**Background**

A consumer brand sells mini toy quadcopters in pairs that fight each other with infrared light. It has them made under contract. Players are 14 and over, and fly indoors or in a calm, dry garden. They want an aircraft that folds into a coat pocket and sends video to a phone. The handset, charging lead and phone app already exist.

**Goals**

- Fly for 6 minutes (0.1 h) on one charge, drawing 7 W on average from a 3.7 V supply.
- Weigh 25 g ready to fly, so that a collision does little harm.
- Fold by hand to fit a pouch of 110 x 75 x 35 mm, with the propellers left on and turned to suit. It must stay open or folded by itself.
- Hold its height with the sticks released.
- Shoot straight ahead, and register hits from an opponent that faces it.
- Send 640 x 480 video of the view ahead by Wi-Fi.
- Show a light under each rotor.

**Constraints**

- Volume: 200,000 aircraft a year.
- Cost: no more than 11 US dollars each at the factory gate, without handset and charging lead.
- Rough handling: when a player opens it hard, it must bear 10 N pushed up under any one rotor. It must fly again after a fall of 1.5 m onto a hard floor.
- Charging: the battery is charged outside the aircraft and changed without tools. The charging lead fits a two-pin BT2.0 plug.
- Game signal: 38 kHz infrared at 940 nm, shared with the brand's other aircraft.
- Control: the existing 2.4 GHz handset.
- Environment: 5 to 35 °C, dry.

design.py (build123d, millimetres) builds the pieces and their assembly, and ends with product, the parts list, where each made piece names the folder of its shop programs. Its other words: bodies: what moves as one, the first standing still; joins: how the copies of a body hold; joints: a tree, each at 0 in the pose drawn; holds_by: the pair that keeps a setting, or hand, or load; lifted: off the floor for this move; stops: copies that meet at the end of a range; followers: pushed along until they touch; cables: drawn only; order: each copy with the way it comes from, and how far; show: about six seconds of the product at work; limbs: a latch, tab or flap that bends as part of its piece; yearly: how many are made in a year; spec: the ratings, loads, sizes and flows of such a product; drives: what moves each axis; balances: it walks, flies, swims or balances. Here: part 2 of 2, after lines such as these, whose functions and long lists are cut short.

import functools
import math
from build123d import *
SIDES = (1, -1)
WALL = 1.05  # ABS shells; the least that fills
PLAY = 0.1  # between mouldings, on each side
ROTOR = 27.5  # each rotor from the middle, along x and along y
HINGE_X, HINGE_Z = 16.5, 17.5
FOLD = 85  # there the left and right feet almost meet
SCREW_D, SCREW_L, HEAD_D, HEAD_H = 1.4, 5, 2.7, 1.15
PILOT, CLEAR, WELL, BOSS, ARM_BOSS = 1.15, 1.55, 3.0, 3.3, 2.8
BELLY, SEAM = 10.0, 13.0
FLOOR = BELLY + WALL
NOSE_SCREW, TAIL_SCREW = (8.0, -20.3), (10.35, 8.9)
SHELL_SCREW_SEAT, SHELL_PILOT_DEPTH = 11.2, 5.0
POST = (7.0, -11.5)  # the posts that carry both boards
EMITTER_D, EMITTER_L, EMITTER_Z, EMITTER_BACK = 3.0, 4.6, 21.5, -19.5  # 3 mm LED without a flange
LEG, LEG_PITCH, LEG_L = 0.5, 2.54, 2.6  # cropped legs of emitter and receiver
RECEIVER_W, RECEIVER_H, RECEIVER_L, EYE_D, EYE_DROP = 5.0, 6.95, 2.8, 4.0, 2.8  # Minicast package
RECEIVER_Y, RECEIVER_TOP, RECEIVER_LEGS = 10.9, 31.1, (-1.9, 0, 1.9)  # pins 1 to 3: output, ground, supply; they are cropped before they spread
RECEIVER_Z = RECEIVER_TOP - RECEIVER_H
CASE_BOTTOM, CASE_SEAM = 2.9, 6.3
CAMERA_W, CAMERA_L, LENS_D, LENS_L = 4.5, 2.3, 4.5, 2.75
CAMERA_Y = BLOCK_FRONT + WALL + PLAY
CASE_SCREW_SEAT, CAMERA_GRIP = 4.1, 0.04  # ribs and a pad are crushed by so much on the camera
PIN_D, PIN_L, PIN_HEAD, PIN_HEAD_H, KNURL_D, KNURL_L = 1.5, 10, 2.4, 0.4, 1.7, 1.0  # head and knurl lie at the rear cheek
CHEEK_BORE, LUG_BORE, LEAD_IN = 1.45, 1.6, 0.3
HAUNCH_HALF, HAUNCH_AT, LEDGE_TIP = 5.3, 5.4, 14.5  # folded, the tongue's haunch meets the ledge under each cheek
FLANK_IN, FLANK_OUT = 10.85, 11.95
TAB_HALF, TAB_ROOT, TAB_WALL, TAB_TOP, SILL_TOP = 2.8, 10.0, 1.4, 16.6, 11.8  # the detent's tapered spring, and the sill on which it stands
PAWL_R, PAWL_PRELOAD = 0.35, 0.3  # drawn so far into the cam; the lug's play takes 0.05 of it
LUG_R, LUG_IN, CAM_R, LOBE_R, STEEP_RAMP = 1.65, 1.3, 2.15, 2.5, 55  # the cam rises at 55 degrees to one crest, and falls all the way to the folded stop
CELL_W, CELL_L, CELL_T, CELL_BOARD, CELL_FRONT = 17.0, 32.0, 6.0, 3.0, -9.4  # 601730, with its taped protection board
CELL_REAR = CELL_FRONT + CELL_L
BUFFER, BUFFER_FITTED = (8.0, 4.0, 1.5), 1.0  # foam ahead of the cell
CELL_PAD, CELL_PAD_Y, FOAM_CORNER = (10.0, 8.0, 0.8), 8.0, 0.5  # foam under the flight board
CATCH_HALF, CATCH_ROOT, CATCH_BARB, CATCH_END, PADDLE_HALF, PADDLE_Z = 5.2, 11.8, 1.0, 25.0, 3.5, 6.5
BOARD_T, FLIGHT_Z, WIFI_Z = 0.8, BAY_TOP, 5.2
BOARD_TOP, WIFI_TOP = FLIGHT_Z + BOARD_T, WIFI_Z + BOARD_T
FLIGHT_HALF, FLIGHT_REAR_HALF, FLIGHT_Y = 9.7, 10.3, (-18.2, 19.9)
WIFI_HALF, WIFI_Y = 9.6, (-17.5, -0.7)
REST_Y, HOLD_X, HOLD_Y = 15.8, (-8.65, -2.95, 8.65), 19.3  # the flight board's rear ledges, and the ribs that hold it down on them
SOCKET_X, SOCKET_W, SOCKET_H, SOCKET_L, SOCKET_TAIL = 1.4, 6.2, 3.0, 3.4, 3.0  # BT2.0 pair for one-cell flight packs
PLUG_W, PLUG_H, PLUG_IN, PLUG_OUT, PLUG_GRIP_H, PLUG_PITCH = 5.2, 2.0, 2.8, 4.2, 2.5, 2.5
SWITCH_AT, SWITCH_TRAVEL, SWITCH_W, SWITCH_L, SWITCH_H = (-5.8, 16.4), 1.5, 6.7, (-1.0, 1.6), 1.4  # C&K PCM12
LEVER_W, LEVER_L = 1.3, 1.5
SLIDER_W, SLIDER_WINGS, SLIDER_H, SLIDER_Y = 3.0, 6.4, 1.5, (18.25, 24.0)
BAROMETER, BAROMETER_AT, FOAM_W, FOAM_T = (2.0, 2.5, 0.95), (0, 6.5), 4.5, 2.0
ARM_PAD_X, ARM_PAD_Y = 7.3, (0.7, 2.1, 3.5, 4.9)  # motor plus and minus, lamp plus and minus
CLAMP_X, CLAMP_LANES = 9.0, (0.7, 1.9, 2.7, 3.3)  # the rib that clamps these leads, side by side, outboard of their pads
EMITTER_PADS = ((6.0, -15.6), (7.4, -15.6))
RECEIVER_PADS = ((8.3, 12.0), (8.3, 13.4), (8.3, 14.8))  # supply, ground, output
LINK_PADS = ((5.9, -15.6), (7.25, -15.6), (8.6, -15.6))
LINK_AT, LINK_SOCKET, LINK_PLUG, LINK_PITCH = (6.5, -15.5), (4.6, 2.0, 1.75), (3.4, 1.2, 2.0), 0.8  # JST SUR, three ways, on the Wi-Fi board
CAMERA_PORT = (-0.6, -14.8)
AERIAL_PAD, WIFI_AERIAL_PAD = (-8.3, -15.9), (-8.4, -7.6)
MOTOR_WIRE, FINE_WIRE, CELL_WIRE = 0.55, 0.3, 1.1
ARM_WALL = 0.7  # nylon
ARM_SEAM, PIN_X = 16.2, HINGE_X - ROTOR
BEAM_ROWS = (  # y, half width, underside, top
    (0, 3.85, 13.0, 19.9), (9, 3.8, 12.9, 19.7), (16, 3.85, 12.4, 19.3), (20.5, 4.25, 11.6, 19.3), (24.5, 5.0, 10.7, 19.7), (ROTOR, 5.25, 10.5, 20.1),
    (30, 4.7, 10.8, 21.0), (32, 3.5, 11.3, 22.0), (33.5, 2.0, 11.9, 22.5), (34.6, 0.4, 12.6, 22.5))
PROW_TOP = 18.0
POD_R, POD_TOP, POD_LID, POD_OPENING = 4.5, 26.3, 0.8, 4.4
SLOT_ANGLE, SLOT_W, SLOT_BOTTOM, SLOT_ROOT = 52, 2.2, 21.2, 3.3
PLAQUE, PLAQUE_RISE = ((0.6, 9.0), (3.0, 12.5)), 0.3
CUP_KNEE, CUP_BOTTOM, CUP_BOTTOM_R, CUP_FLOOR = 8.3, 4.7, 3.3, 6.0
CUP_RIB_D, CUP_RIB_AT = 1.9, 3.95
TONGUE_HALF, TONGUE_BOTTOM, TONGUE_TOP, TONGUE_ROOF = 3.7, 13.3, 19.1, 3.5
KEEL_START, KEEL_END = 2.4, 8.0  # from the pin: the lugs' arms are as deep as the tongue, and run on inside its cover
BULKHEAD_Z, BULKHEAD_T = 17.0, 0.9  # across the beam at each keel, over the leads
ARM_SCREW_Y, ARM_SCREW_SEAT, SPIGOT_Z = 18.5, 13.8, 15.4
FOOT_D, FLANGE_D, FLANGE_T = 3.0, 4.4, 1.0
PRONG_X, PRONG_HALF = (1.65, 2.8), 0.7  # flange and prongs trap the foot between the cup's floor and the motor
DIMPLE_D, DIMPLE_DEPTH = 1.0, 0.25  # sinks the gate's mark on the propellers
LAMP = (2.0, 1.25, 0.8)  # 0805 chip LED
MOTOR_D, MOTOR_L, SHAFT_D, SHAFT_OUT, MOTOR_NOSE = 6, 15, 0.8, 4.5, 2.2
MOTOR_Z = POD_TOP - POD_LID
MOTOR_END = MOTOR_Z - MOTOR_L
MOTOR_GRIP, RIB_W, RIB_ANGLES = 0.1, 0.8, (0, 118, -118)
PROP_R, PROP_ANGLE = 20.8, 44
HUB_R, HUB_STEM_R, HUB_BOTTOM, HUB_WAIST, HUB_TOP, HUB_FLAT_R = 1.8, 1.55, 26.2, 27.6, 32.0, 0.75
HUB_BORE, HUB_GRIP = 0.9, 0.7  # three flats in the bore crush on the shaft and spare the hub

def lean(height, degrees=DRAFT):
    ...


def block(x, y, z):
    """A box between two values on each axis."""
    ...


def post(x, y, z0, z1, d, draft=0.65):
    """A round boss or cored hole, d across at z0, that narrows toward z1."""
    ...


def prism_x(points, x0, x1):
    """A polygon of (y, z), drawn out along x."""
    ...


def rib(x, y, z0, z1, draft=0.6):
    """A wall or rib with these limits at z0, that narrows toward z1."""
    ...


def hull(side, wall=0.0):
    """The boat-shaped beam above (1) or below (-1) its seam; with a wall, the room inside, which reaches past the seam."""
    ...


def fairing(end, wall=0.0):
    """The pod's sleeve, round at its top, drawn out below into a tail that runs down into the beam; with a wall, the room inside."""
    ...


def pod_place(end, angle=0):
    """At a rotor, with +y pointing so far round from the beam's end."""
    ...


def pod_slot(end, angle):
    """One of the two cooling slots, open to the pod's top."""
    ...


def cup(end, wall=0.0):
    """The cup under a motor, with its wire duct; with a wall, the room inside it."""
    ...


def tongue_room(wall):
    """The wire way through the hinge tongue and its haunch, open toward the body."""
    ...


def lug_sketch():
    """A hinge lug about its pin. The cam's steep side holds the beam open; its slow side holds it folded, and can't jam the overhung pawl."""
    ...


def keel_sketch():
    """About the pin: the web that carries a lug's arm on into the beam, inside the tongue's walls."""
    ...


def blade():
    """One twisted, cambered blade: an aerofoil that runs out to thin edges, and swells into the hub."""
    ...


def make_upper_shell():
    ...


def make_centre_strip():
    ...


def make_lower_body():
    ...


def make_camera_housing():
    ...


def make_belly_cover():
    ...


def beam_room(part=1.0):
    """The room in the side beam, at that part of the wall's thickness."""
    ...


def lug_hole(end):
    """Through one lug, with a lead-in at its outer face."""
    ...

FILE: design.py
def make_side_beam():
    (near_x, near_y), (far_x, far_y), grip = *PLAQUE, (MOTOR_D - MOTOR_GRIP) / 2
    with BuildPart() as room:
        add(beam_room())
        for e in SIDES:
            add(post(0, e * ARM_SCREW_Y, SPIGOT_Z + LEAD_IN, POD_TOP, ARM_BOSS, 0), mode=Mode.SUBTRACT)
            add(block((-5, 5), (e * (TONGUE_HALF - ARM_WALL - PLAY - BULKHEAD_T), e * (TONGUE_HALF - ARM_WALL - PLAY)), (BULKHEAD_Z, POD_TOP)), mode=Mode.SUBTRACT)
            crush = prism_x([(POD_R, PROW_TOP - 0.6), (grip + 0.5, PROW_TOP - 0.6), (grip, PROW_TOP + 0.4), (grip, POD_TOP), (POD_R, POD_TOP)], -RIB_W / 2, RIB_W / 2)
            add([pod_place(e, a) * crush for a in RIB_ANGLES], mode=Mode.SUBTRACT)  # ribs that grip the motor
    with BuildPart() as beam:
        add(hull(1))
        plaque = Solid.extrude(Face(Wire.make_polygon([(x, y, ARM_SEAM + 1) for x, y in ((near_x, -near_y), (far_x, -far_y), (far_x, far_y), (near_x, near_y))])), (0, 0, 5))
        add(Pos(0, 0, PLAQUE_RISE) * hull(1) & plaque)
        for e in SIDES:
            add(block((-6, 6), (e * ROTOR, e * (ROTOR + 9)), (PROW_TOP, POD_TOP)), mode=Mode.SUBTRACT)
            add(fairing(e))
        add(block((PIN_X + TONGUE_ROOF, -2), (-TONGUE_HALF, TONGUE_HALF), (ARM_SEAM, TONGUE_TOP)))
        add(block((PIN_X + HAUNCH_AT, -1), (-HAUNCH_HALF, HAUNCH_HALF), (ARM_SEAM, TONGUE_TOP)))
        add(room.part, mode=Mode.SUBTRACT)
        for e in SIDES:
            for outline, outer in ((lug_sketch(), TONGUE_HALF), (keel_sketch(), TONGUE_HALF - ARM_WALL - PLAY)):
                with BuildSketch(Plane.XZ.offset(-e * LUG_IN)):
                    with Locations((PIN_X, HINGE_Z)):
                        add(outline)
                extrude(amount=outer - LUG_IN, dir=(0, e, 0))
            add(lug_hole(e), mode=Mode.SUBTRACT)
            add(prism_x([(e * (TONGUE_HALF - LEAD_IN), TONGUE_TOP + 0.1), (e * TONGUE_HALF, TONGUE_TOP + 0.1), (e * TONGUE_HALF, TONGUE_TOP - 0.5)], PIN_X - LUG_R, PIN_X + LUG_R), mode=Mode.SUBTRACT)  # leads the lug in between the cheeks
            add([post(0, e * ARM_SCREW_Y, SPIGOT_Z + LEAD_IN, ARM_SEAM + 1, ARM_BOSS, 0), post(0, e * ARM_SCREW_Y, SPIGOT_Z + LEAD_IN, SPIGOT_Z, ARM_BOSS, 35)])
            add(post(0, e * ARM_SCREW_Y, SPIGOT_Z, ARM_SCREW_SEAT + SCREW_L + 0.5, PILOT, 0), mode=Mode.SUBTRACT)
            add(post(0, e * ROTOR, MOTOR_Z - 0.1, POD_TOP, POD_OPENING, 0), mode=Mode.SUBTRACT)
            add([pod_slot(e, s * SLOT_ANGLE) for s in SIDES], mode=Mode.SUBTRACT)
    return beam.part


def cover_room(part=1.0):
    """The room in the beam cover, at that part of the wall's thickness."""
    return hull(-1, part * ARM_WALL).fuse(*(cup(e, part * ARM_WALL) for e in SIDES), tongue_room(part * ARM_WALL))


def make_beam_cover():
    can_end, guide = MOTOR_END - 2 * PLAY, MOTOR_D / 2 + PLAY
    with BuildPart() as room:
        add(cover_room())
        for e in SIDES:
            add(post(0, e * ARM_SCREW_Y, BELLY, ARM_SEAM, WELL + 2 * ARM_WALL), mode=Mode.SUBTRACT)
            seat = prism_x([(guide - 0.6, CUP_FLOOR), (guide - 0.55, can_end), (guide, can_end), (guide, can_end + 1.5), (POD_R, can_end + 2.5), (POD_R, CUP_FLOOR)], -RIB_W / 2, RIB_W / 2)
            add([pod_place(e, a) * seat for a in RIB_ANGLES], mode=Mode.SUBTRACT)  # ledges under the motor
    with BuildPart() as cover:
        add(hull(-1))
        for e in SIDES:
            add(cup(e))
            with BuildSketch(Plane.XZ.offset(-e * (ROTOR + CUP_RIB_AT))):  # round rib on the cup
                with Locations((0, ARM_SEAM)):
                    SlotOverall(2 * (ARM_SEAM - CUP_KNEE) + CUP_RIB_D, CUP_RIB_D, rotation=90)
                    Rectangle(CUP_RIB_D, 2 * ARM_SEAM, align=(Align.MIN, Align.MAX), mode=Mode.INTERSECT)
            revolve(axis=Axis((0, e * (ROTOR + CUP_RIB_AT), 0), (0, 0, 1)))
        add(block((PIN_X + TONGUE_ROOF, -2), (-TONGUE_HALF, TONGUE_HALF), (TONGUE_BOTTOM, ARM_SEAM)))
        add(block((PIN_X + TONGUE_ROOF, PIN_X + HAUNCH_AT), (ARM_WALL - TONGUE_HALF, TONGUE_HALF - ARM_WALL), (TONGUE_BOTTOM, ARM_SEAM)), mode=Mode.SUBTRACT)  # the lugs' keels pass here
        add(block((PIN_X + HAUNCH_AT, -1), (-HAUNCH_HALF, HAUNCH_HALF), (TONGUE_BOTTOM, ARM_SEAM)))
        add(room.part, mode=Mode.SUBTRACT)
        for e in SIDES:
            y = e * ARM_SCREW_Y
            add([post(0, y, BELLY, ARM_SCREW_SEAT, WELL, 0), post(0, y, ARM_SCREW_SEAT, SPIGOT_Z, CLEAR, 0), post(0, y, SPIGOT_Z, ARM_SEAM, ARM_BOSS + 0.1, 0)], mode=Mode.SUBTRACT)
            add([post(0, e * ROTOR, CUP_BOTTOM, CUP_FLOOR, FOOT_D + PLAY, 0), post(0, e * ROTOR, CUP_FLOOR, CUP_FLOOR - LEAD_IN, FOOT_D + PLAY + LEAD_IN * 1.4, 35)], mode=Mode.SUBTRACT)
    return cover.part


def make_foot():
    r, deck = FOOT_D / 2, CUP_FLOOR + FLANGE_T
    tip = r - lean(CUP_BOTTOM - r)
    with BuildPart() as foot:
        with BuildSketch(Plane.XZ):
            with BuildLine():
                Polyline((tip, tip), (r, CUP_BOTTOM), (r, CUP_FLOOR), (FLANGE_D / 2, CUP_FLOOR), (FLANGE_D / 2, deck), (0, deck), (0, 0))
                RadiusArc((0, 0), (tip, tip), -tip)
            make_face()
        revolve(axis=Axis.Z)
        for s in SIDES:  # the prongs bear on the motor's rim, and the cover's ledges keep them from turning
            add(rib((s * PRONG_X[0], s * PRONG_X[1]), (-PRONG_HALF, PRONG_HALF), CUP_FLOOR, MOTOR_END))
    return foot.part


def make_switch_slider():
    (front, rear), fork = SLIDER_Y, LEVER_W / 2 + 0.03
    with BuildPart() as slider:
        with BuildSketch():
            with Locations((0, front)):
                Rectangle(SLIDER_WINGS, HOLD_Y - PLAY - front, align=(Align.CENTER, Align.MIN))  # the wings run behind the shell's ribs
                RectangleRounded(SLIDER_W, rear - front, 0.5, align=(Align.CENTER, Align.MIN))
                Rectangle(2 * fork, SWITCH_AT[1] + SWITCH_L[1] + LEVER_L - front, align=(Align.CENTER, Align.MIN), mode=Mode.SUBTRACT)
            with Locations((0, rear + 0.25)):  # hollow for the fingertip
                Circle(0.55, mode=Mode.SUBTRACT)
        extrude(amount=SLIDER_H)
    return slider.part


def make_propeller_anticlockwise():
    equator, bore = HUB_TOP - math.sqrt(HUB_R ** 2 - HUB_FLAT_R ** 2), HUB_BORE / 2
    dimple, sunk, seat = DIMPLE_D / 2, HUB_TOP - DIMPLE_DEPTH, MOTOR_Z + SHAFT_OUT  # the shaft bottoms with the hub clear of the motor's bush
    with BuildPart() as propeller:
        with BuildSketch(Plane.XZ):
            with BuildLine():
                Polyline((HUB_FLAT_R, HUB_TOP), (dimple + 0.05, HUB_TOP), (dimple, sunk), (0, sunk), (0, seat), (bore, seat),
                         (bore, HUB_BOTTOM + 0.3), (bore + 0.15, HUB_BOTTOM), (HUB_STEM_R, HUB_BOTTOM), (HUB_R, HUB_WAIST), (HUB_R, equator))
                RadiusArc((HUB_R, equator), (HUB_FLAT_R, HUB_TOP), -HUB_R)
            make_face()
        revolve(axis=Axis.Z)
        with PolarLocations(0, 3):
            add(prism_x([(bore, HUB_BOTTOM + 0.3), (HUB_GRIP / 2, HUB_BOTTOM + 0.6), (HUB_GRIP / 2, seat), (2 * bore, seat), (2 * bore, HUB_BOTTOM + 0.3)], -0.3, 0.3))
        with PolarLocations(0, 2):
            add(blade())
    return propeller.part


def make_propeller_clockwise():
    with BuildPart() as propeller:
        add(make_propeller_anticlockwise())
        mirror(about=Plane.XZ, mode=Mode.REPLACE)
    return propeller.part


# ---------------------------------------------------------------- boards and foam

def flight_outline():
    """The flight board's left half, from nose to tail: notched for the shell's rear bosses."""
    (front, rear), y, notch = FLIGHT_Y, TAIL_SCREW[1], TAIL_SCREW[0] - BOSS / 2 - 0.2
    return [(FLIGHT_HALF - 0.8, front), (FLIGHT_HALF, front + 0.8), (FLIGHT_HALF, y - 2.0), (notch, y - 0.8), (notch, y + 0.8), (FLIGHT_HALF - 0.2, y + 1.8),
            (FLIGHT_REAR_HALF, y + 1.8), (FLIGHT_REAR_HALF, rear - 0.4), (FLIGHT_REAR_HALF - 0.4, rear)]


def wifi_outline():
    front, rear = WIFI_Y
    return [(WIFI_HALF - 0.4, front), (WIFI_HALF, front + 0.4), (WIFI_HALF, rear - 0.4), (WIFI_HALF - 0.4, rear)]


def bare_board(half):
    with BuildPart() as board:
        with BuildSketch():
            Polygon(*half, *((-x, y) for x, y in half[::-1]), align=None)
            with Locations(*((s * POST[0], POST[1]) for s in SIDES)):
                Circle(0.8, mode=Mode.SUBTRACT)
        extrude(amount=BOARD_T)
    return board.part


def make_flight_board():
    return bare_board(flight_outline())


def make_wifi_board():
    return bare_board(wifi_outline())


def make_barometer_foam():
    return foam_pad(FOAM_W, FOAM_W, FOAM_T)


def foam_pad(width, length, thickness):
    with BuildPart() as pad:
        with BuildSketch():
            RectangleRounded(width, length, FOAM_CORNER)
        extrude(amount=thickness)
    return pad.part


def make_cell_pad():
    return foam_pad(*CELL_PAD)


def make_cell_buffer():
    return foam_pad(*BUFFER)


# ---------------------------------------------------------------- bought pieces

ON_BASE, HANGING = (Align.CENTER, Align.CENTER, Align.MIN), (Align.CENTER, Align.CENTER, Align.MAX)


def make_motor_can():
    with BuildPart() as can:
        Cylinder(MOTOR_D / 2, MOTOR_L, align=HANGING)
        fillet(can.edges().group_by(Axis.Z)[-1], 0.4)
        Cylinder(MOTOR_NOSE / 2, 0.5, align=ON_BASE)  # front bush
        with Locations((0, 0, -MOTOR_L)):
            Cylinder(MOTOR_D / 2 - 0.5, 0.8, mode=Mode.SUBTRACT)  # the brush cap lies 0.4 inside the rim
        with Locations((0, 0, 0.5)):
            Cylinder(SHAFT_D / 2 + 0.03, MOTOR_L - 1.5, align=HANGING, mode=Mode.SUBTRACT)
    return can.part


def make_motor_shaft():
    with BuildPart() as shaft:
        with Locations((0, 0, SHAFT_OUT)):
            Cylinder(SHAFT_D / 2, SHAFT_OUT + MOTOR_L - 3, align=HANGING)
        chamfer(shaft.edges().group_by(Axis.Z)[-1], 0.1)
    return shaft.part


def make_screw():
    with BuildPart() as screw:
        with BuildSketch(Plane.XZ):
            Polygon((0, -SCREW_L), (0.15, -SCREW_L), (SCREW_D / 2, 0.8 * SCREW_D - SCREW_L), (SCREW_D / 2, 0), (HEAD_D / 2, 0), (HEAD_D / 2, 0.65), (0.95, HEAD_H), (0, HEAD_H), align=None)
        revolve(axis=Axis.Z)
        with BuildSketch(Plane.XY.offset(HEAD_H)):  # cross recess
            Rectangle(1.5, 0.35)
            Rectangle(0.35, 1.5)
        extrude(amount=-0.6, mode=Mode.SUBTRACT)
    return screw.part


def make_hinge_pin():
    with BuildPart() as pin:
        Cylinder(PIN_D / 2, PIN_L, align=ON_BASE)
        chamfer(pin.edges().group_by(Axis.Z)[-1], LEAD_IN)
        Cylinder(PIN_HEAD / 2, PIN_HEAD_H, align=HANGING)
        with BuildSketch():  # straight knurl
            with PolarLocations(KNURL_D / 2 - 0.15, 10):
                RegularPolygon(0.15, 3)
        extrude(amount=KNURL_L)
    return pin.part


def make_lamp():
    with BuildPart() as lamp:
        Box(*LAMP, align=ON_BASE)
    return lamp.part


def make_barometer():
    with BuildPart() as barometer:
        Box(*BAROMETER, align=ON_BASE)
        with Locations((0, 0.8, BAROMETER[2])):
            Hole(0.125, 0.3)  # port
    return barometer.part


def make_emitter():
    with BuildPart() as emitter:
        Cylinder(EMITTER_D / 2, EMITTER_L - EMITTER_D / 2, align=ON_BASE)
        with Locations((0, 0, EMITTER_L - EMITTER_D / 2)):
            Sphere(EMITTER_D / 2)
        with GridLocations(LEG_PITCH, 0, 2, 1):
            Box(LEG, LEG, LEG_L, align=HANGING)
    return emitter.part


def make_receiver():
    with BuildPart() as receiver:
        Box(RECEIVER_W, RECEIVER_L, RECEIVER_H, align=(Align.CENTER, Align.MIN, Align.MIN))
        chamfer(receiver.edges().filter_by(Axis.Y).group_by(Axis.Z)[-1], 0.15)
        with Locations((0, 0, RECEIVER_H - EYE_DROP)):
            Sphere(EYE_D / 2)
        with Locations(*((x, RECEIVER_L / 2, 0) for x in RECEIVER_LEGS)):
            Box(LEG, LEG, LEG_L, align=HANGING)
    return receiver.part


def make_camera_body():
    with BuildPart() as camera:
        Box(CAMERA_W, CAMERA_W, CAMERA_L, align=HANGING)
    return camera.part


def make_camera_lens():
    r = LENS_D / 2
    with BuildPart() as lens:
        with BuildSketch(Plane.XZ):
            with BuildLine():
                Polyline((0, LENS_L - 0.5), (0, 0), (r, 0), (r, LENS_L), (r - 0.2, LENS_L), (1.4, LENS_L - 0.35), (1.3, LENS_L - 0.2), (0.7, LENS_L - 0.7))
                RadiusArc((0.7, LENS_L - 0.7), (0, LENS_L - 0.5), -1.3)
            make_face()
        revolve(axis=Axis.Z)
    return lens.part


def make_cell():
    with BuildPart() as cell:
        Box(CELL_W, CELL_L - CELL_BOARD, CELL_T, align=(Align.CENTER, Align.MIN, Align.MIN))
        fillet(cell.edges().filter_by(Axis.Y), 1.5)
        chamfer(cell.faces().sort_by(Axis.Y)[0].edges(), 0.4)
        with BuildSketch(Plane.XZ.offset(CELL_BOARD - CELL_L)):  # the protection board under its tape
            with Locations((0, CELL_T / 2)):
                RectangleRounded(CELL_W - 0.6, CELL_T - 0.2, 1.3)
        extrude(amount=-CELL_BOARD)
    return cell.part


def make_socket():
    """The housing lies behind the board's edge; its two solder tails lie on the board."""
    with BuildPart() as socket:
        add(block((-SOCKET_W / 2, SOCKET_W / 2), (0, SOCKET_L), (0, SOCKET_H)))
        with BuildSketch(Plane.XZ.offset(-SOCKET_L)):
            with Locations((0, SOCKET_H / 2)):
                add(plug_section())
        extrude(amount=PLUG_IN, mode=Mode.SUBTRACT)
        for s in SIDES:
            add(block((s * PLUG_PITCH / 2 - 0.6, s * PLUG_PITCH / 2 + 0.6), (-SOCKET_TAIL, 0), (BOARD_T, BOARD_T + 1.0)))
    return socket.part


def plug_section(grip=0.0):
    """Two corners are cut off as the key."""
    with BuildSketch() as section:
        Rectangle(PLUG_W + grip, PLUG_H + grip)
        chamfer(section.vertices().group_by(Axis.Y)[0], 0.6)
    return section.sketch


def make_plug():
    with BuildPart() as plug:
        with BuildSketch(Plane.XZ.offset(PLUG_IN)):
            add(plug_section(0.04))
        extrude(amount=-PLUG_IN)
        chamfer(plug.faces().sort_by(Axis.Y)[0].edges(), LEAD_IN)
        add(block((-SOCKET_W / 2, SOCKET_W / 2), (0, PLUG_OUT), (-PLUG_GRIP_H / 2, PLUG_GRIP_H / 2)))
        chamfer(plug.faces().sort_by(Axis.Y)[-1].edges(), 0.6)
        add([post(s * (SOCKET_W / 2 + 2.1), PLUG_OUT / 2, -SOCKET_H, SOCKET_H, 5.0, 0) for s in SIDES], mode=Mode.SUBTRACT)  # waist for finger and thumb
    return plug.part


def make_link_socket():
    with BuildPart() as socket:
        Box(*LINK_SOCKET, align=ON_BASE)
        with BuildSketch(Plane.XY.offset(LINK_SOCKET[2])):
            add(link_section())
        extrude(amount=0.3 - LINK_SOCKET[2], mode=Mode.SUBTRACT)
    return socket.part


def link_section(grip=0.0):
    """Two corners are cut off as the key."""
    with BuildSketch() as section:
        Rectangle(LINK_PLUG[0] + grip, LINK_PLUG[1] + grip)
        chamfer(section.vertices().group_by(Axis.Y)[0], 0.3)
    return section.sketch


def make_link_plug():
    with BuildPart() as plug:
        with BuildSketch(Plane.XY.offset(0.3)):
            add(link_section(0.04))
        extrude(amount=LINK_PLUG[2])
    return plug.part


def make_switch_case():
    way = (SWITCH_TRAVEL + LEVER_W) / 2
    with BuildPart() as case:
        add(block((-SWITCH_W / 2, SWITCH_W / 2), SWITCH_L, (0, SWITCH_H)))
        add(block((-way, way), (0, SWITCH_L[1]), (0.25, SWITCH_H - 0.25)), mode=Mode.SUBTRACT)
    return case.part


def make_switch_lever():
    with BuildPart() as lever:
        add(block((-LEVER_W / 2, LEVER_W / 2), (PLAY, SWITCH_L[1] + LEVER_L), (0.28, SWITCH_H - 0.28)))
    return lever.part


# ---------------------------------------------------------------- assembly

CORNERS = ((1, -1), (1, 1), (-1, -1), (-1, 1))  # side and end of each rotor, in the order of its copies
UPWARD, FORWARD = Rot(180, 0, 0), Rot(90, 0, 0)
PLUG_Y, PLUG_Z = FLIGHT_Y[1] + SOCKET_L, FLIGHT_Z + SOCKET_H / 2
LEVER_X, LAMP_Z = SWITCH_AT[0] - SWITCH_TRAVEL / 2, CUP_FLOOR + FLANGE_T

if __name__ == "__main__":
    beam, cover, foot, lamp, pin = make_side_beam(), make_beam_cover(), make_foot(), make_lamp(), make_hinge_pin()
    can, shaft, screw = make_motor_can(), make_motor_shaft(), make_screw()
    clockwise, anticlockwise = make_propeller_clockwise(), make_propeller_anticlockwise()
    arms = [Pos(s * ROTOR, 0, 0) * Rot(0, 0, 90 - 90 * s) for s in SIDES]
    rotors = [Pos(s * ROTOR, e * ROTOR, 0) for s, e in CORNERS]
    camera = Pos(0, CAMERA_Y, CASE_SEAM) * FORWARD
    assembly = Compound(children=[
        make_lower_body(),  # Lower body-1
        make_upper_shell(),  # Upper shell-1
        make_centre_strip(),  # Centre strip-1
        make_camera_housing(),  # Camera housing-1
        make_belly_cover(),  # Belly cover-1
        *[place * beam for place in arms],  # Side beam
        *[place * cover for place in arms],  # Beam cover
        *[Pos(s * HINGE_X, PIN_L / 2, HINGE_Z) * FORWARD * pin for s in SIDES],  # Hinge pin
        *[place * foot for place in rotors],  # Foot
        *[place * Pos(0, 0, LAMP_Z) * lamp for place in rotors],  # Foot lamp
        *[place * Pos(0, 0, MOTOR_Z) * can for place in rotors],  # Motor can
        *[place * Pos(0, 0, MOTOR_Z) * shaft for place in rotors],  # Motor shaft
        *[rotors[k] * Rot(0, 0, -PROP_ANGLE) * clockwise for k in (0, 3)],  # Clockwise propeller
        *[rotors[k] * Rot(0, 0, PROP_ANGLE) * anticlockwise for k in (1, 2)],  # Anticlockwise propeller
        Pos(0, 0, FLIGHT_Z) * make_flight_board(),  # Flight board-1
        Pos(*BAROMETER_AT, BOARD_TOP) * Rot(0, 0, 90) * make_barometer(),  # Barometer-1
        Pos(*BAROMETER_AT, BOARD_TOP + BAROMETER[2]) * make_barometer_foam(),  # Barometer foam-1
        Pos(SOCKET_X, FLIGHT_Y[1], FLIGHT_Z) * make_socket(),  # Battery socket-1
        Pos(*SWITCH_AT, BOARD_TOP) * make_switch_case(),  # Switch case-1
        Pos(LEVER_X, SWITCH_AT[1], BOARD_TOP) * make_switch_lever(),  # Switch lever-1
        Pos(LEVER_X, 0, BOARD_TOP + 0.05) * make_switch_slider(),  # Switch slider-1
        Pos(0, CELL_PAD_Y, FLIGHT_Z) * UPWARD * make_cell_pad(),  # Cell pad-1
        Pos(0, CELL_FRONT - BUFFER_FITTED, FLOOR + BUFFER[1] / 2 + 0.5) * Rot(-90, 0, 0) * make_cell_buffer(),  # Cell buffer-1
        Pos(0, 0, WIFI_Z) * make_wifi_board(),  # Wi-Fi board-1
        Pos(*LINK_AT, WIFI_TOP) * make_link_socket(),  # Link socket-1
        Pos(*LINK_AT, WIFI_TOP) * make_link_plug(),  # Link plug-1
        camera * make_camera_body(),  # Camera body-1
        camera * make_camera_lens(),  # Camera lens-1
        Pos(0, EMITTER_BACK, EMITTER_Z) * FORWARD * make_emitter(),  # Infrared emitter-1
        Pos(0, RECEIVER_Y, RECEIVER_Z) * make_receiver(),  # Infrared receiver-1
        Pos(0, CELL_FRONT, FLOOR) * make_cell(),  # Battery-1
        Pos(SOCKET_X, PLUG_Y, PLUG_Z) * make_plug(),  # Battery plug-1
        *[place * UPWARD * screw for place in (Pos(s * ROTOR, e * ARM_SCREW_Y, ARM_SCREW_SEAT) for s, e in CORNERS)],  # Screw
        *[Pos(s * POST[0], POST[1], BOARD_TOP) * screw for s in SIDES],  # Screw
        *[Pos(s * NOSE_SCREW[0], NOSE_SCREW[1], SHELL_SCREW_SEAT) * UPWARD * screw for s in SIDES],  # Screw
        *[Pos(s * POST[0], POST[1], CASE_SCREW_SEAT) * UPWARD * screw for s in SIDES],  # Screw
        *[Pos(s * TAIL_SCREW[0], TAIL_SCREW[1], SHELL_SCREW_SEAT) * UPWARD * screw for s in SIDES],  # Screw
    ])


# ---------------------------------------------------------------- product

HAND, END = {1: "left", -1: "right"}, {-1: "front", 1: "rear"}
ROTOR_NAMES = [f"{END[e]} {HAND[s]} rotor" for s, e in CORNERS]
PROPELLERS = ["Clockwise propeller-1", "Anticlockwise propeller-1", "Anticlockwise propeller-2", "Clockwise propeller-2"]
ARM = {1: 1, -1: 2}
TAB_SPAN = (FLANK_OUT - TAB_WALL - 0.6, HINGE_X - CAM_R + PAWL_PRELOAD + 0.1)
PODS = {1: (1, 2), -1: (3, 4)}
BLACK, MOTOR = "#2b2b2d plastic", "coreless motor 6 x 15, shaft 0.8, 3.7 V, 50000 rpm free, 2.2 A stalled"
CAMERA, SWITCH = "camera module 640 x 480, 8-bit parallel output, 2.8 V, with 17-way flat cable", "slide switch SPDT PCM12, surface mount, side lever 1.5 mm, 0.3 A"


def wire(d, colour, *points):
    """A lead through points (body, place, direction)."""
    return {"d": d, "finish": f"{colour} plastic", "through": [[body, list(at), list(way)] for body, at, way in points]}

def arm_lead(s, e, k, colour):
    """Lead k of a pod: 0 and 1 from the motor, 2 and 3 from the lamp. Up the duct, along the beam, under the hinge pin, to its pad."""
    arm, lamp_lead, hand = f"{HAND[s]} beam", k > 1, 1 if k % 2 else -1
    d = FINE_WIRE if lamp_lead else MOTOR_WIRE
    on_arm = lambda x, y, z, way: (arm, (s * (ROTOR + x), e * y, z), (s * way[0], e * way[1], way[2]))
    on_body = lambda x, y, z, way: ("body", (s * x, e * y, z), (s * way[0], e * way[1], way[2]))
    lane, high = CLAMP_LANES[k], 15.2 if lamp_lead else 15.8
    if lamp_lead:
        start = [on_arm(hand * 0.6, ROTOR - LAMP[1] / 2, LAMP_Z + LAMP[2] / 2, (0, -1, 0)), on_arm(hand * 0.3, ROTOR - 2.6, 8.0, (0, -1, 0.15)), on_arm(hand * 0.25, ROTOR - 4.45, 10.2, (0, 0, 1)),
                 on_arm(hand * 0.3, ROTOR - 4.5, 12.8, (0, -0.1, 1)), on_arm(hand * 2.05, ARM_SCREW_Y + 1.5, 16.5, (hand * 0.3, -1, 0.15)), on_arm(hand * 2.1, ARM_SCREW_Y - 2, 16.5, (0, -1, 0))]
    else:
        start = [on_arm(hand * 1.2, ROTOR, MOTOR_END + 0.4, (0, 0, -1)), on_arm(hand * 0.8, ROTOR - 1.9, 8.8, (-hand * 0.2, -1, 0)), on_arm(hand * 0.5, ROTOR - 3.8, 10.8, (0, 0, 1)),
                 on_arm(hand * 0.6, ROTOR - 3.9, 14.0, (0, -0.1, 1)), on_arm(hand * 1.85, ARM_SCREW_Y + 1.2, 17.05, (hand * 0.2, -1, 0)), on_arm(hand * 1.85, ARM_SCREW_Y - 2, 17.0, (0, -1, 0))]
    outer = 0.95 if k % 2 else 0.33
    return wire(d, colour, *start, on_arm(hand * 0.5, 6, high, (0, -1, 0)), on_arm(-3.6, outer, high, (-1, 0, 0)), on_arm(PIN_X + KEEL_START, outer, high, (-1, 0, 0)),
                on_body(HINGE_X - 1, outer, high + 0.1, (-1, 0, 0.2)), on_body(FLANK_OUT + 0.4, outer, 18.2 + 0.5 * lamp_lead, (-1, 0.05, 0.7)),
                on_body(FLIGHT_HALF - 0.3, lane, BOARD_TOP + d / 2, (-1, 0.3 * k, 0)), on_body(ARM_PAD_X, ARM_PAD_Y[k], BOARD_TOP + d / 2, (-1, 0.15 * k, 0)))


def body_wire(d, colour, *points):
    return wire(d, colour, *(("body", at, way) for at, way in points))


def build_beam(s):
    n, pods = ARM[s], PODS[s]
    return {"group": f"{HAND[s]} beam", "steps": [
        {"put": [f"Side beam-{n}"]},
        *({"put": [f"Motor can-{k}", f"Motor shaft-{k}"], "from": [0, 0, -1], "travel": 20} for k in pods),
        {"group": f"{HAND[s]} cover", "steps": [
            {"put": [f"Beam cover-{n}"]},
            *(step for k in pods for step in (
                {"group": f"foot {k}", "steps": [{"put": [f"Foot-{k}"]}, {"put": [f"Foot lamp-{k}"], "from": [0, 0, 1], "travel": 5}]},
                {"put": [f"@foot {k}"], "from": [0, 0, 1], "travel": 18}))]},
        {"put": [f"@{HAND[s]} cover"], "from": [0, 0, -1], "travel": 10},
        {"put": [f"Screw-{k}" for k in pods], "from": [0, 0, -1], "travel": 10}]}


made = lambda folder, material, finish: {"folder": folder, "material": material, "finish": finish}
bought = lambda name, material, finish, grams: {"bought": name, "material": material, "finish": finish, "grams": grams}
spin = lambda turns: {name: -360 * turns if propeller.startswith("Clockwise") else 360 * turns for name, propeller in zip(ROTOR_NAMES, PROPELLERS)}

product = {
    "name": "Folding battle quadcopter",
    "yearly": 200000,
    "pieces": {
        "Lower body": made("lower_body", "ABS", BLACK),
        "Upper shell": made("upper_shell", "ABS", BLACK),
        "Centre strip": made("centre_strip", "ABS", "#2fc9d8 paint"),
        "Camera housing": made("camera_housing", "ABS", BLACK),
        "Belly cover": made("belly_cover", "ABS", BLACK),
        "Side beam": made("side_beam", "PA6", BLACK),
        "Beam cover": made("beam_cover", "PA6", BLACK),
        "Foot": made("foot", "PC", "clear"),
        "Switch slider": made("switch_slider", "PA6", BLACK),
        "Clockwise propeller": made("propeller_clockwise", "PA6", BLACK),
        "Anticlockwise propeller": made("propeller_anticlockwise", "PA6", BLACK),
        "Flight board": made("flight_board", "FR4", "green"),
        "Wi-Fi board": made("wifi_board", "FR4", "green"),
        "Barometer foam": made("barometer_foam", "foam", "dark grey foam"),
        "Cell pad": made("cell_pad", "foam", "dark grey foam"),
        "Cell buffer": made("cell_buffer", "foam", "dark grey foam"),
        "Hinge pin": bought(f"headed pin {PIN_D} x {PIN_L}, knurled under the head", "steel, nickel plated", "nickel", 0.15),
        "Screw": {"bought": f"TAPPING {SCREW_D}x{SCREW_L}"},
        "Motor can": bought(MOTOR, "steel, nickel plated", "nickel", 1.6),  # its mass includes magnet, winding and brushes
        "Motor shaft": bought(MOTOR, "stainless steel", "steel", 0.087),
        "Foot lamp": bought("chip LED 0805, white, 3 V 5 mA, with leads", "epoxy", "white plastic", 0.01),
        "Barometer": bought("pressure sensor BMP280, 2 x 2.5, 3 V", "steel, silicon", "nickel", 0.01),
        "Infrared emitter": bought("infrared LED 3 mm, 940 nm, 1.35 V 50 mA 0.07 W, without flange", "epoxy", "#0c0c10 plastic", 0.08),
        "Infrared receiver": bought("infrared receiver TSOP38238, Minicast 5 x 6.95 x 4.8, 38 kHz, 2.5 to 5.5 V", "epoxy", "#1c1c20 plastic", 0.2),
        "Camera body": bought(CAMERA, "plastic, silicon", "black plastic", 0.15),  # sized to the camera block, from no catalogue
        "Camera lens": bought(CAMERA, "acrylic", "#8466c4 plastic", 0.05),
        "Battery": bought("lithium polymer pouch cell 601730, 6 x 17 x 32, 3.7 V, 220 mAh, 25 C, with two leads, and a protection board that opens at 8 A and carries its own thermistor", "foil pouch, lithium polymer", "silver foil", 5.5),
        "Battery plug": bought("two-pin battery plug BT2.0, keyed, friction fit, 9 A", "nylon, brass", "black plastic", 0.18),
        "Battery socket": bought("two-pin battery socket BT2.0, with solder tails, 9 A", "nylon, brass", "black plastic", 0.17),
        "Link socket": bought("three-pin board socket JST SUR, 0.8 mm pitch, top entry, 0.5 A", "nylon", "white plastic", 0.02),
        "Link plug": bought("three-pin plug JST SUR, 0.8 mm pitch, keyed, 0.5 A", "nylon", "white plastic", 0.01),
        "Switch case": bought(SWITCH, "steel, nylon", "nickel", 0.08),
        "Switch lever": bought(SWITCH, "nylon", "black plastic", 0.01),
    },
    "bodies": {
        "body": ["Lower body-1"],
        **{f"{HAND[s]} beam": [f"Side beam-{ARM[s]}", f"Beam cover-{ARM[s]}", *(f"{name}-{k}" for name in ("Motor can", "Foot", "Foot lamp", "Screw") for k in PODS[s])] for s in SIDES},
        **{name: [f"Motor shaft-{k + 1}", PROPELLERS[k]] for k, name in enumerate(ROTOR_NAMES)},
        "switch": ["Switch lever-1", "Switch slider-1"],
    },
    "joins": [
        *([f"Hinge pin-{n}", "Lower body-1", "press"] for n in ARM.values()),
        *([f"Motor can-{k}", f"Side beam-{ARM[s]}", "press"] for s in SIDES for k in PODS[s]),  # on crush ribs, caught between the pod's lid and the cover's ledges
        *([f"Foot lamp-{k}", f"Foot-{k}", "glue"] for k in range(1, 5)),
        *([name, f"Motor shaft-{k + 1}", "press"] for k, name in enumerate(PROPELLERS)),
        ["Centre strip-1", "Upper shell-1", "glue"],
        ["Infrared emitter-1", "Centre strip-1", "glue"],
        ["Infrared receiver-1", "Upper shell-1", "glue"],
        ["Camera body-1", "Belly cover-1", "press"],  # between crush ribs; the case's screws also clamp it on its seat
        ["Barometer-1", "Flight board-1", "solder"],
        ["Barometer foam-1", "Barometer-1", "glue"],  # a dot beside the port, which stays open
        ["Battery socket-1", "Flight board-1", "solder"],
        ["Switch case-1", "Flight board-1", "solder"],
        ["Link socket-1", "Wi-Fi board-1", "solder"],
        ["Link plug-1", "Link socket-1", "press"],
        ["Cell pad-1", "Flight board-1", "glue"],  # self-adhesive, as is the buffer
        ["Cell buffer-1", "Lower body-1", "glue"],
        ["Battery plug-1", "Battery socket-1", "press"],  # no latch: it is pulled by its waist for each charge
        ["Battery-1", "Lower body-1", "snap"],
    ],
    "joints": [
        *({"name": f"{HAND[s]} fold", "type": "hinge", "on": "body", "moves": f"{HAND[s]} beam", "at": [s * HINGE_X, 0, HINGE_Z], "axis": [0, s, 0], "range": [0, FOLD],
           "holds_by": ["Lower body-1", f"Side beam-{ARM[s]}"], "lifted": True} for s in SIDES),  # the pawl catches behind the lobe: about 16 mN m to fold, against 0.7 of the beam's weight
        *({"name": name, "type": "hinge", "on": f"{HAND[s]} beam", "moves": name, "at": [s * ROTOR, e * ROTOR, MOTOR_Z], "axis": [0, 0, 1]} for name, (s, e) in zip(ROTOR_NAMES, CORNERS)),
        {"name": "power", "type": "slide", "on": "body", "moves": "switch", "at": [*SWITCH_AT, BOARD_TOP + SWITCH_H / 2], "axis": [1, 0, 0], "range": [0, SWITCH_TRAVEL],
         "holds_by": ["Switch case-1", "Switch lever-1"]},
    ],
    "stops": [
        *({"joint": f"{HAND[s]} fold", "at": at, "between": [f"{moving}-{ARM[s]}", "Lower body-1"]} for s in SIDES for at, moving in ((0, "Side beam"), (FOLD, "Beam cover"))),
        *({"joint": "power", "at": at, "between": ["Switch lever-1", "Switch case-1"]} for at in (0, SWITCH_TRAVEL)),
    ],
    "limbs": [
        *({"name": f"{HAND[s]} detent", "of": "Lower body-1", "box": [[min(s * x for x in TAB_SPAN), -TAB_HALF - 0.2, SILL_TOP + 0.05], [max(s * x for x in TAB_SPAN), TAB_HALF + 0.2, HINGE_Z + 1]],
           "at": [s * TAB_ROOT, 0, FLOOR], "axis": [0, -s, 0], "range": [0, 5.4]} for s in SIDES),  # the sill under the tab twists too
        {"name": "cell catch", "of": "Lower body-1", "box": [[-CATCH_HALF - 0.2, CATCH_ROOT + 0.5, PADDLE_Z - 0.1], [CATCH_HALF + 0.2, CATCH_END + 0.1, FLOOR + CATCH_BARB + 0.1]],
         "at": [0, CATCH_ROOT + 0.5, BELLY + WALL / 2], "axis": [-1, 0, 0], "range": [0, 6.5]},
    ],
    "followers": [{"joint": f"{HAND[s]} detent", "between": [f"{HAND[s]} detent", f"Side beam-{ARM[s]}"], "toward": -1} for s in SIDES],
    # Direct drive, 0.68 mN m an ampere. Hover: 23000 rpm, 0.30 mN m, 0.53 A. Full throttle: 30500 rpm, 0.88 A, and 51 g of thrust in all.
    "drives": [{"joint": name, "by": [f"Motor can-{k + 1}", f"Motor shaft-{k + 1}"], "rated": 0.0004, "peak": 0.0014, "speed": 50000 * 6, "brake": False} for k, name in enumerate(ROTOR_NAMES)],
    "balances": True,
    # Rails
    #   VBAT  3.7 V from the cell, by its two leads and the plug in J1 (9 A), only as far as the main switch Q7 (15 A). The slide switch SW1 carries only Q7's gate current
    #   VSW   behind Q7 and the 5 mohm shunt, for all else: 1.8 A in hover, 3.8 A at full throttle. U6 reads the shunt; U1 holds the sum under 5 A (cell 5.5 A)
    #         and the rail over 2.9 V by the motors' pulse width. Four blocked motors at full width would draw 6.8 A from a full cell, for the 0.1 s until U1 stops them; the pack opens at 8 A
    #   +3V0  from U5 on the flight board, 30 mA: controller U1, gyro U2, barometer U3, radio U4, current amplifier U6, infrared receiver
    #   On the Wi-Fi board the video chip takes VSW itself (2.7 to 5 V; 0.14 A while it sends, 0.3 A at its peaks), and U2 makes +2V8, 20 mA, for the camera
    # Loads and inputs
    #   four motors, 0.9 A each (2.2 A stalled): Q1 to Q4 (5 A) with flywheel diodes, two leads each through the hinge
    #   emitter: Q5, two leads; four foot lamps: Q6, two leads each through the hinge; receiver: three leads, pin 1 (yellow) to a timer input of U1, pin 2 (black) to ground, pin 3 (red) to +3V0
    #   Wi-Fi board: three leads (VSW, ground, serial) and a plug; camera: 17-way flat cable; one wire aerial on each board
    #   Stop: SW1 opens Q7, which cuts the motors and all else. There are no brakes or encoders.
    "cables": [
        *(arm_lead(s, e, k, colour) for (s, e), name in zip(CORNERS, PROPELLERS)
          for k, colour in enumerate((("red", "blue") if name.startswith("Clockwise") else ("white", "black")) + ("orange", "green"))),
        *(body_wire(CELL_WIRE, colour, ((x, CELL_REAR, FLOOR + 1.9), (0, 1, 0)), ((x, PLUG_Y + PLUG_OUT, FLOOR + 1.5), (0, 1, 0)), ((x, PLUG_Y + PLUG_OUT + 3.4, PLUG_Z - 3.3), (0, 0, 1)), ((x, PLUG_Y + PLUG_OUT, PLUG_Z), (0, -1, 0)))
          for x, colour in ((SOCKET_X + PLUG_PITCH / 2, "red"), (SOCKET_X - PLUG_PITCH / 2, "black"))),
        # The leads of emitter, receiver and Wi-Fi board lie in loops, so that the shell and the belly cover lift clear.
        *(body_wire(0.4, colour, ((x, EMITTER_BACK + LEG_L, EMITTER_Z), (0, 1, 0)), ((x / 2, -9, EMITTER_Z), (0, 1, 0)), ((2.6, -6.4 - x / 2, EMITTER_Z), (1, 0, 0)), ((5.2 - x / 2, -9, EMITTER_Z - 0.3), (0, -1, -0.1)),
                    ((5.4 - x / 2, -12.6, 20.4), (0.2, -1, -0.3)), ((*pad, BOARD_TOP + 0.2), (0.5, -1, -0.6)))
          for x, pad, colour in zip((LEG_PITCH / 2, -LEG_PITCH / 2), EMITTER_PADS, ("red", "black"))),
        *(body_wire(FINE_WIRE, colour, ((x, RECEIVER_Y + RECEIVER_L / 2, RECEIVER_Z - LEG_L), (0, -0.5, -1)), ((x / 2 + 1.6, 10.4 - x / 4, 20.8), (1, -0.8, 0)),
                    ((3.4 + x / 5, 8, 20.9), (0, -1, 0)), ((5.2, 2.5 + x / 5, 20.9), (1, 0, 0)), ((7 - x / 5, 8, 20.6), (0, 1, -0.1)), ((7 - x / 5, pad[1] - 1.8, 19.5), (0, 1, -0.3)), ((*pad, BOARD_TOP + 0.15), (1, 0.5, -0.5)))
          for x, pad, colour in zip(RECEIVER_LEGS, RECEIVER_PADS[::-1], ("yellow", "black", "red"))),
        *(body_wire(0.4, colour, ((x, LINK_AT[1], WIFI_TOP + 0.3 + LINK_PLUG[2]), (0, 0, 1)), ((x, LINK_AT[1], FLOOR), (0, 0, 1)), ((x - 2, y, 12.8), (-1, 0, 0)), ((-1, y, 12.8), (-1, 0, 0)), ((-2.8, y, 14.5), (0, 0, 1)),
                    ((-1, y, 16.2), (1, 0, 0)), ((pad[0] - 2, y, 16.2), (1, 0, 0)), ((*pad, FLIGHT_Z), (0.3, 0, 1)))
          for pad, x, y, colour in zip(LINK_PADS, (LINK_AT[0] + k * LINK_PITCH for k in (-1, 0, 1)), (-15.6, -14.8, -16.4), ("red", "black", "yellow"))),
        body_wire(0.3, "#c8862a", ((0, CAMERA_Y + CAMERA_L, CASE_SEAM + 0.6), (0, 1, 0)), ((CAMERA_PORT[0], CAMERA_PORT[1] - 1.9, WIFI_TOP + 0.4), (0, 1, -0.1))),  # the camera's flat cable
        body_wire(0.45, "grey", ((*AERIAL_PAD, BOARD_TOP + 0.2), (0.5, -1, 0.3)), ((-4.4, -19, 18.6), (0.8, -0.5, -0.6)), ((0, -20.6, 16), (1, 0, -0.4)), ((4, -19.6, 13.4), (0, 0.6, -1)), ((0, -18.8, 12), (-1, 0.1, 0)), ((-8, -15.6, 12), (-1, 0.5, 0))),  # 2.4 GHz aerial
        body_wire(0.45, "grey", ((*WIFI_AERIAL_PAD, WIFI_TOP + 0.2), (0, 1, 0.8)), ((-8.6, -4, 8.4), (0.1, 1, 0.2)), ((-6, -2.0, 9.3), (1, 0, 0.1)), ((5.5, -2.0, 9.4), (1, 0, 0)), ((8.2, -4.6, 9.4), (0, -1, 0)), ((8.2, -8.2, 9.4), (0, -1, 0))),  # Wi-Fi aerial: its far end is free
    ],
    "order": [
        {"put": ["Lower body-1"]},
        {"put": ["Cell buffer-1"], "path": [[0, 1, 0], [0, 0, 12]]},
        *(step for s in SIDES for step in (build_beam(s), {"put": [f"@{HAND[s]} beam"], "from": [0, 0, -1], "travel": 18}, {"put": [f"Hinge pin-{ARM[s]}"], "from": [0, 1, 0], "travel": 11})),
        {"group": "flight board", "steps": [
            {"put": ["Flight board-1"]},
            {"put": ["Battery socket-1", "Barometer-1"], "from": [0, 0, 1], "travel": 5},
            {"put": ["Switch case-1", "Switch lever-1"], "from": [0, 0, 1], "travel": 5},
            {"put": ["Barometer foam-1", "Switch slider-1"], "from": [0, 0, 1], "travel": 5},
            {"put": ["Cell pad-1"], "from": [0, 0, -1], "travel": 5}]},
        {"put": ["@flight board"], "from": [0, 0, 1], "travel": 12},
        {"put": ["Screw-5", "Screw-6"], "from": [0, 0, 1], "travel": 10},
        {"put": ["Camera housing-1"], "from": [0, 0, -1], "travel": 8},
        {"group": "belly", "steps": [
            {"put": ["Belly cover-1"]},
            {"put": ["Camera body-1", "Camera lens-1"], "from": [0, 0, 1], "travel": 8},
            {"group": "Wi-Fi board", "steps": [{"put": ["Wi-Fi board-1"]}, {"put": ["Link socket-1"], "from": [0, 0, 1], "travel": 4}]},
            {"put": ["@Wi-Fi board"], "from": [0, 0, 1], "travel": 6},  # the camera is plugged into it first, and both go in together
            {"put": ["Link plug-1"], "from": [0, 0, 1], "travel": 4}]},  # it hangs from the flight board, through the floor
        {"put": ["@belly"], "from": [0, 0, -1], "travel": 8},
        {"put": ["Screw-9", "Screw-10"], "from": [0, 0, -1], "travel": 10},
        {"group": "top", "steps": [
            {"put": ["Upper shell-1"]},
            {"group": "strip", "steps": [{"put": ["Centre strip-1"]}, {"put": ["Infrared emitter-1"], "from": [0, -1, 0], "travel": 8}]},
            {"put": ["@strip"], "from": [0, 0, 1], "travel": 15},
            {"put": ["Infrared receiver-1"], "from": [0, 0, 1], "travel": 8}]},
        {"put": ["@top"], "from": [0, 0, 1], "travel": 18},
        {"put": ["Screw-7", "Screw-8", "Screw-11", "Screw-12"], "from": [0, 0, -1], "travel": 12},
        {"put": PROPELLERS, "from": [0, 0, 1], "travel": 8},
        {"put": ["Battery-1"], "from": [0, 1, 0], "travel": 34},
        {"put": ["Battery plug-1"], "from": [0, 1, 0], "travel": 8},
    ],
    "show": [
        {"move": {"left fold": FOLD, "right fold": FOLD}, "seconds": 1.2},
        {"move": {"left fold": 0, "right fold": 0}, "seconds": 1.2},
        {"move": {"power": SWITCH_TRAVEL}, "seconds": 0.3},
        {"light": True, "seconds": 0.3},
        {"move": spin(2), "seconds": 1},
        {"move": spin(12), "seconds": 2.5, "steady": True},
    ],
    "spec": {
        "grams": 25,
        "volts": 3.7, "watts": 7, "run_hours": 0.1,
        "loads": [{"on": f"Beam cover-{ARM[s]}", "newtons": 10, "way": [0, 0, 1], "at": at}  # a finger that opens a beam hard against its stop, by its middle or by one pod
                  for s in SIDES for at in ([s * ROTOR, 0, BEAM_ROWS[0][2]], [s * ROTOR, s * (ROTOR + FOOT_D), CUP_BOTTOM])],
    },
}
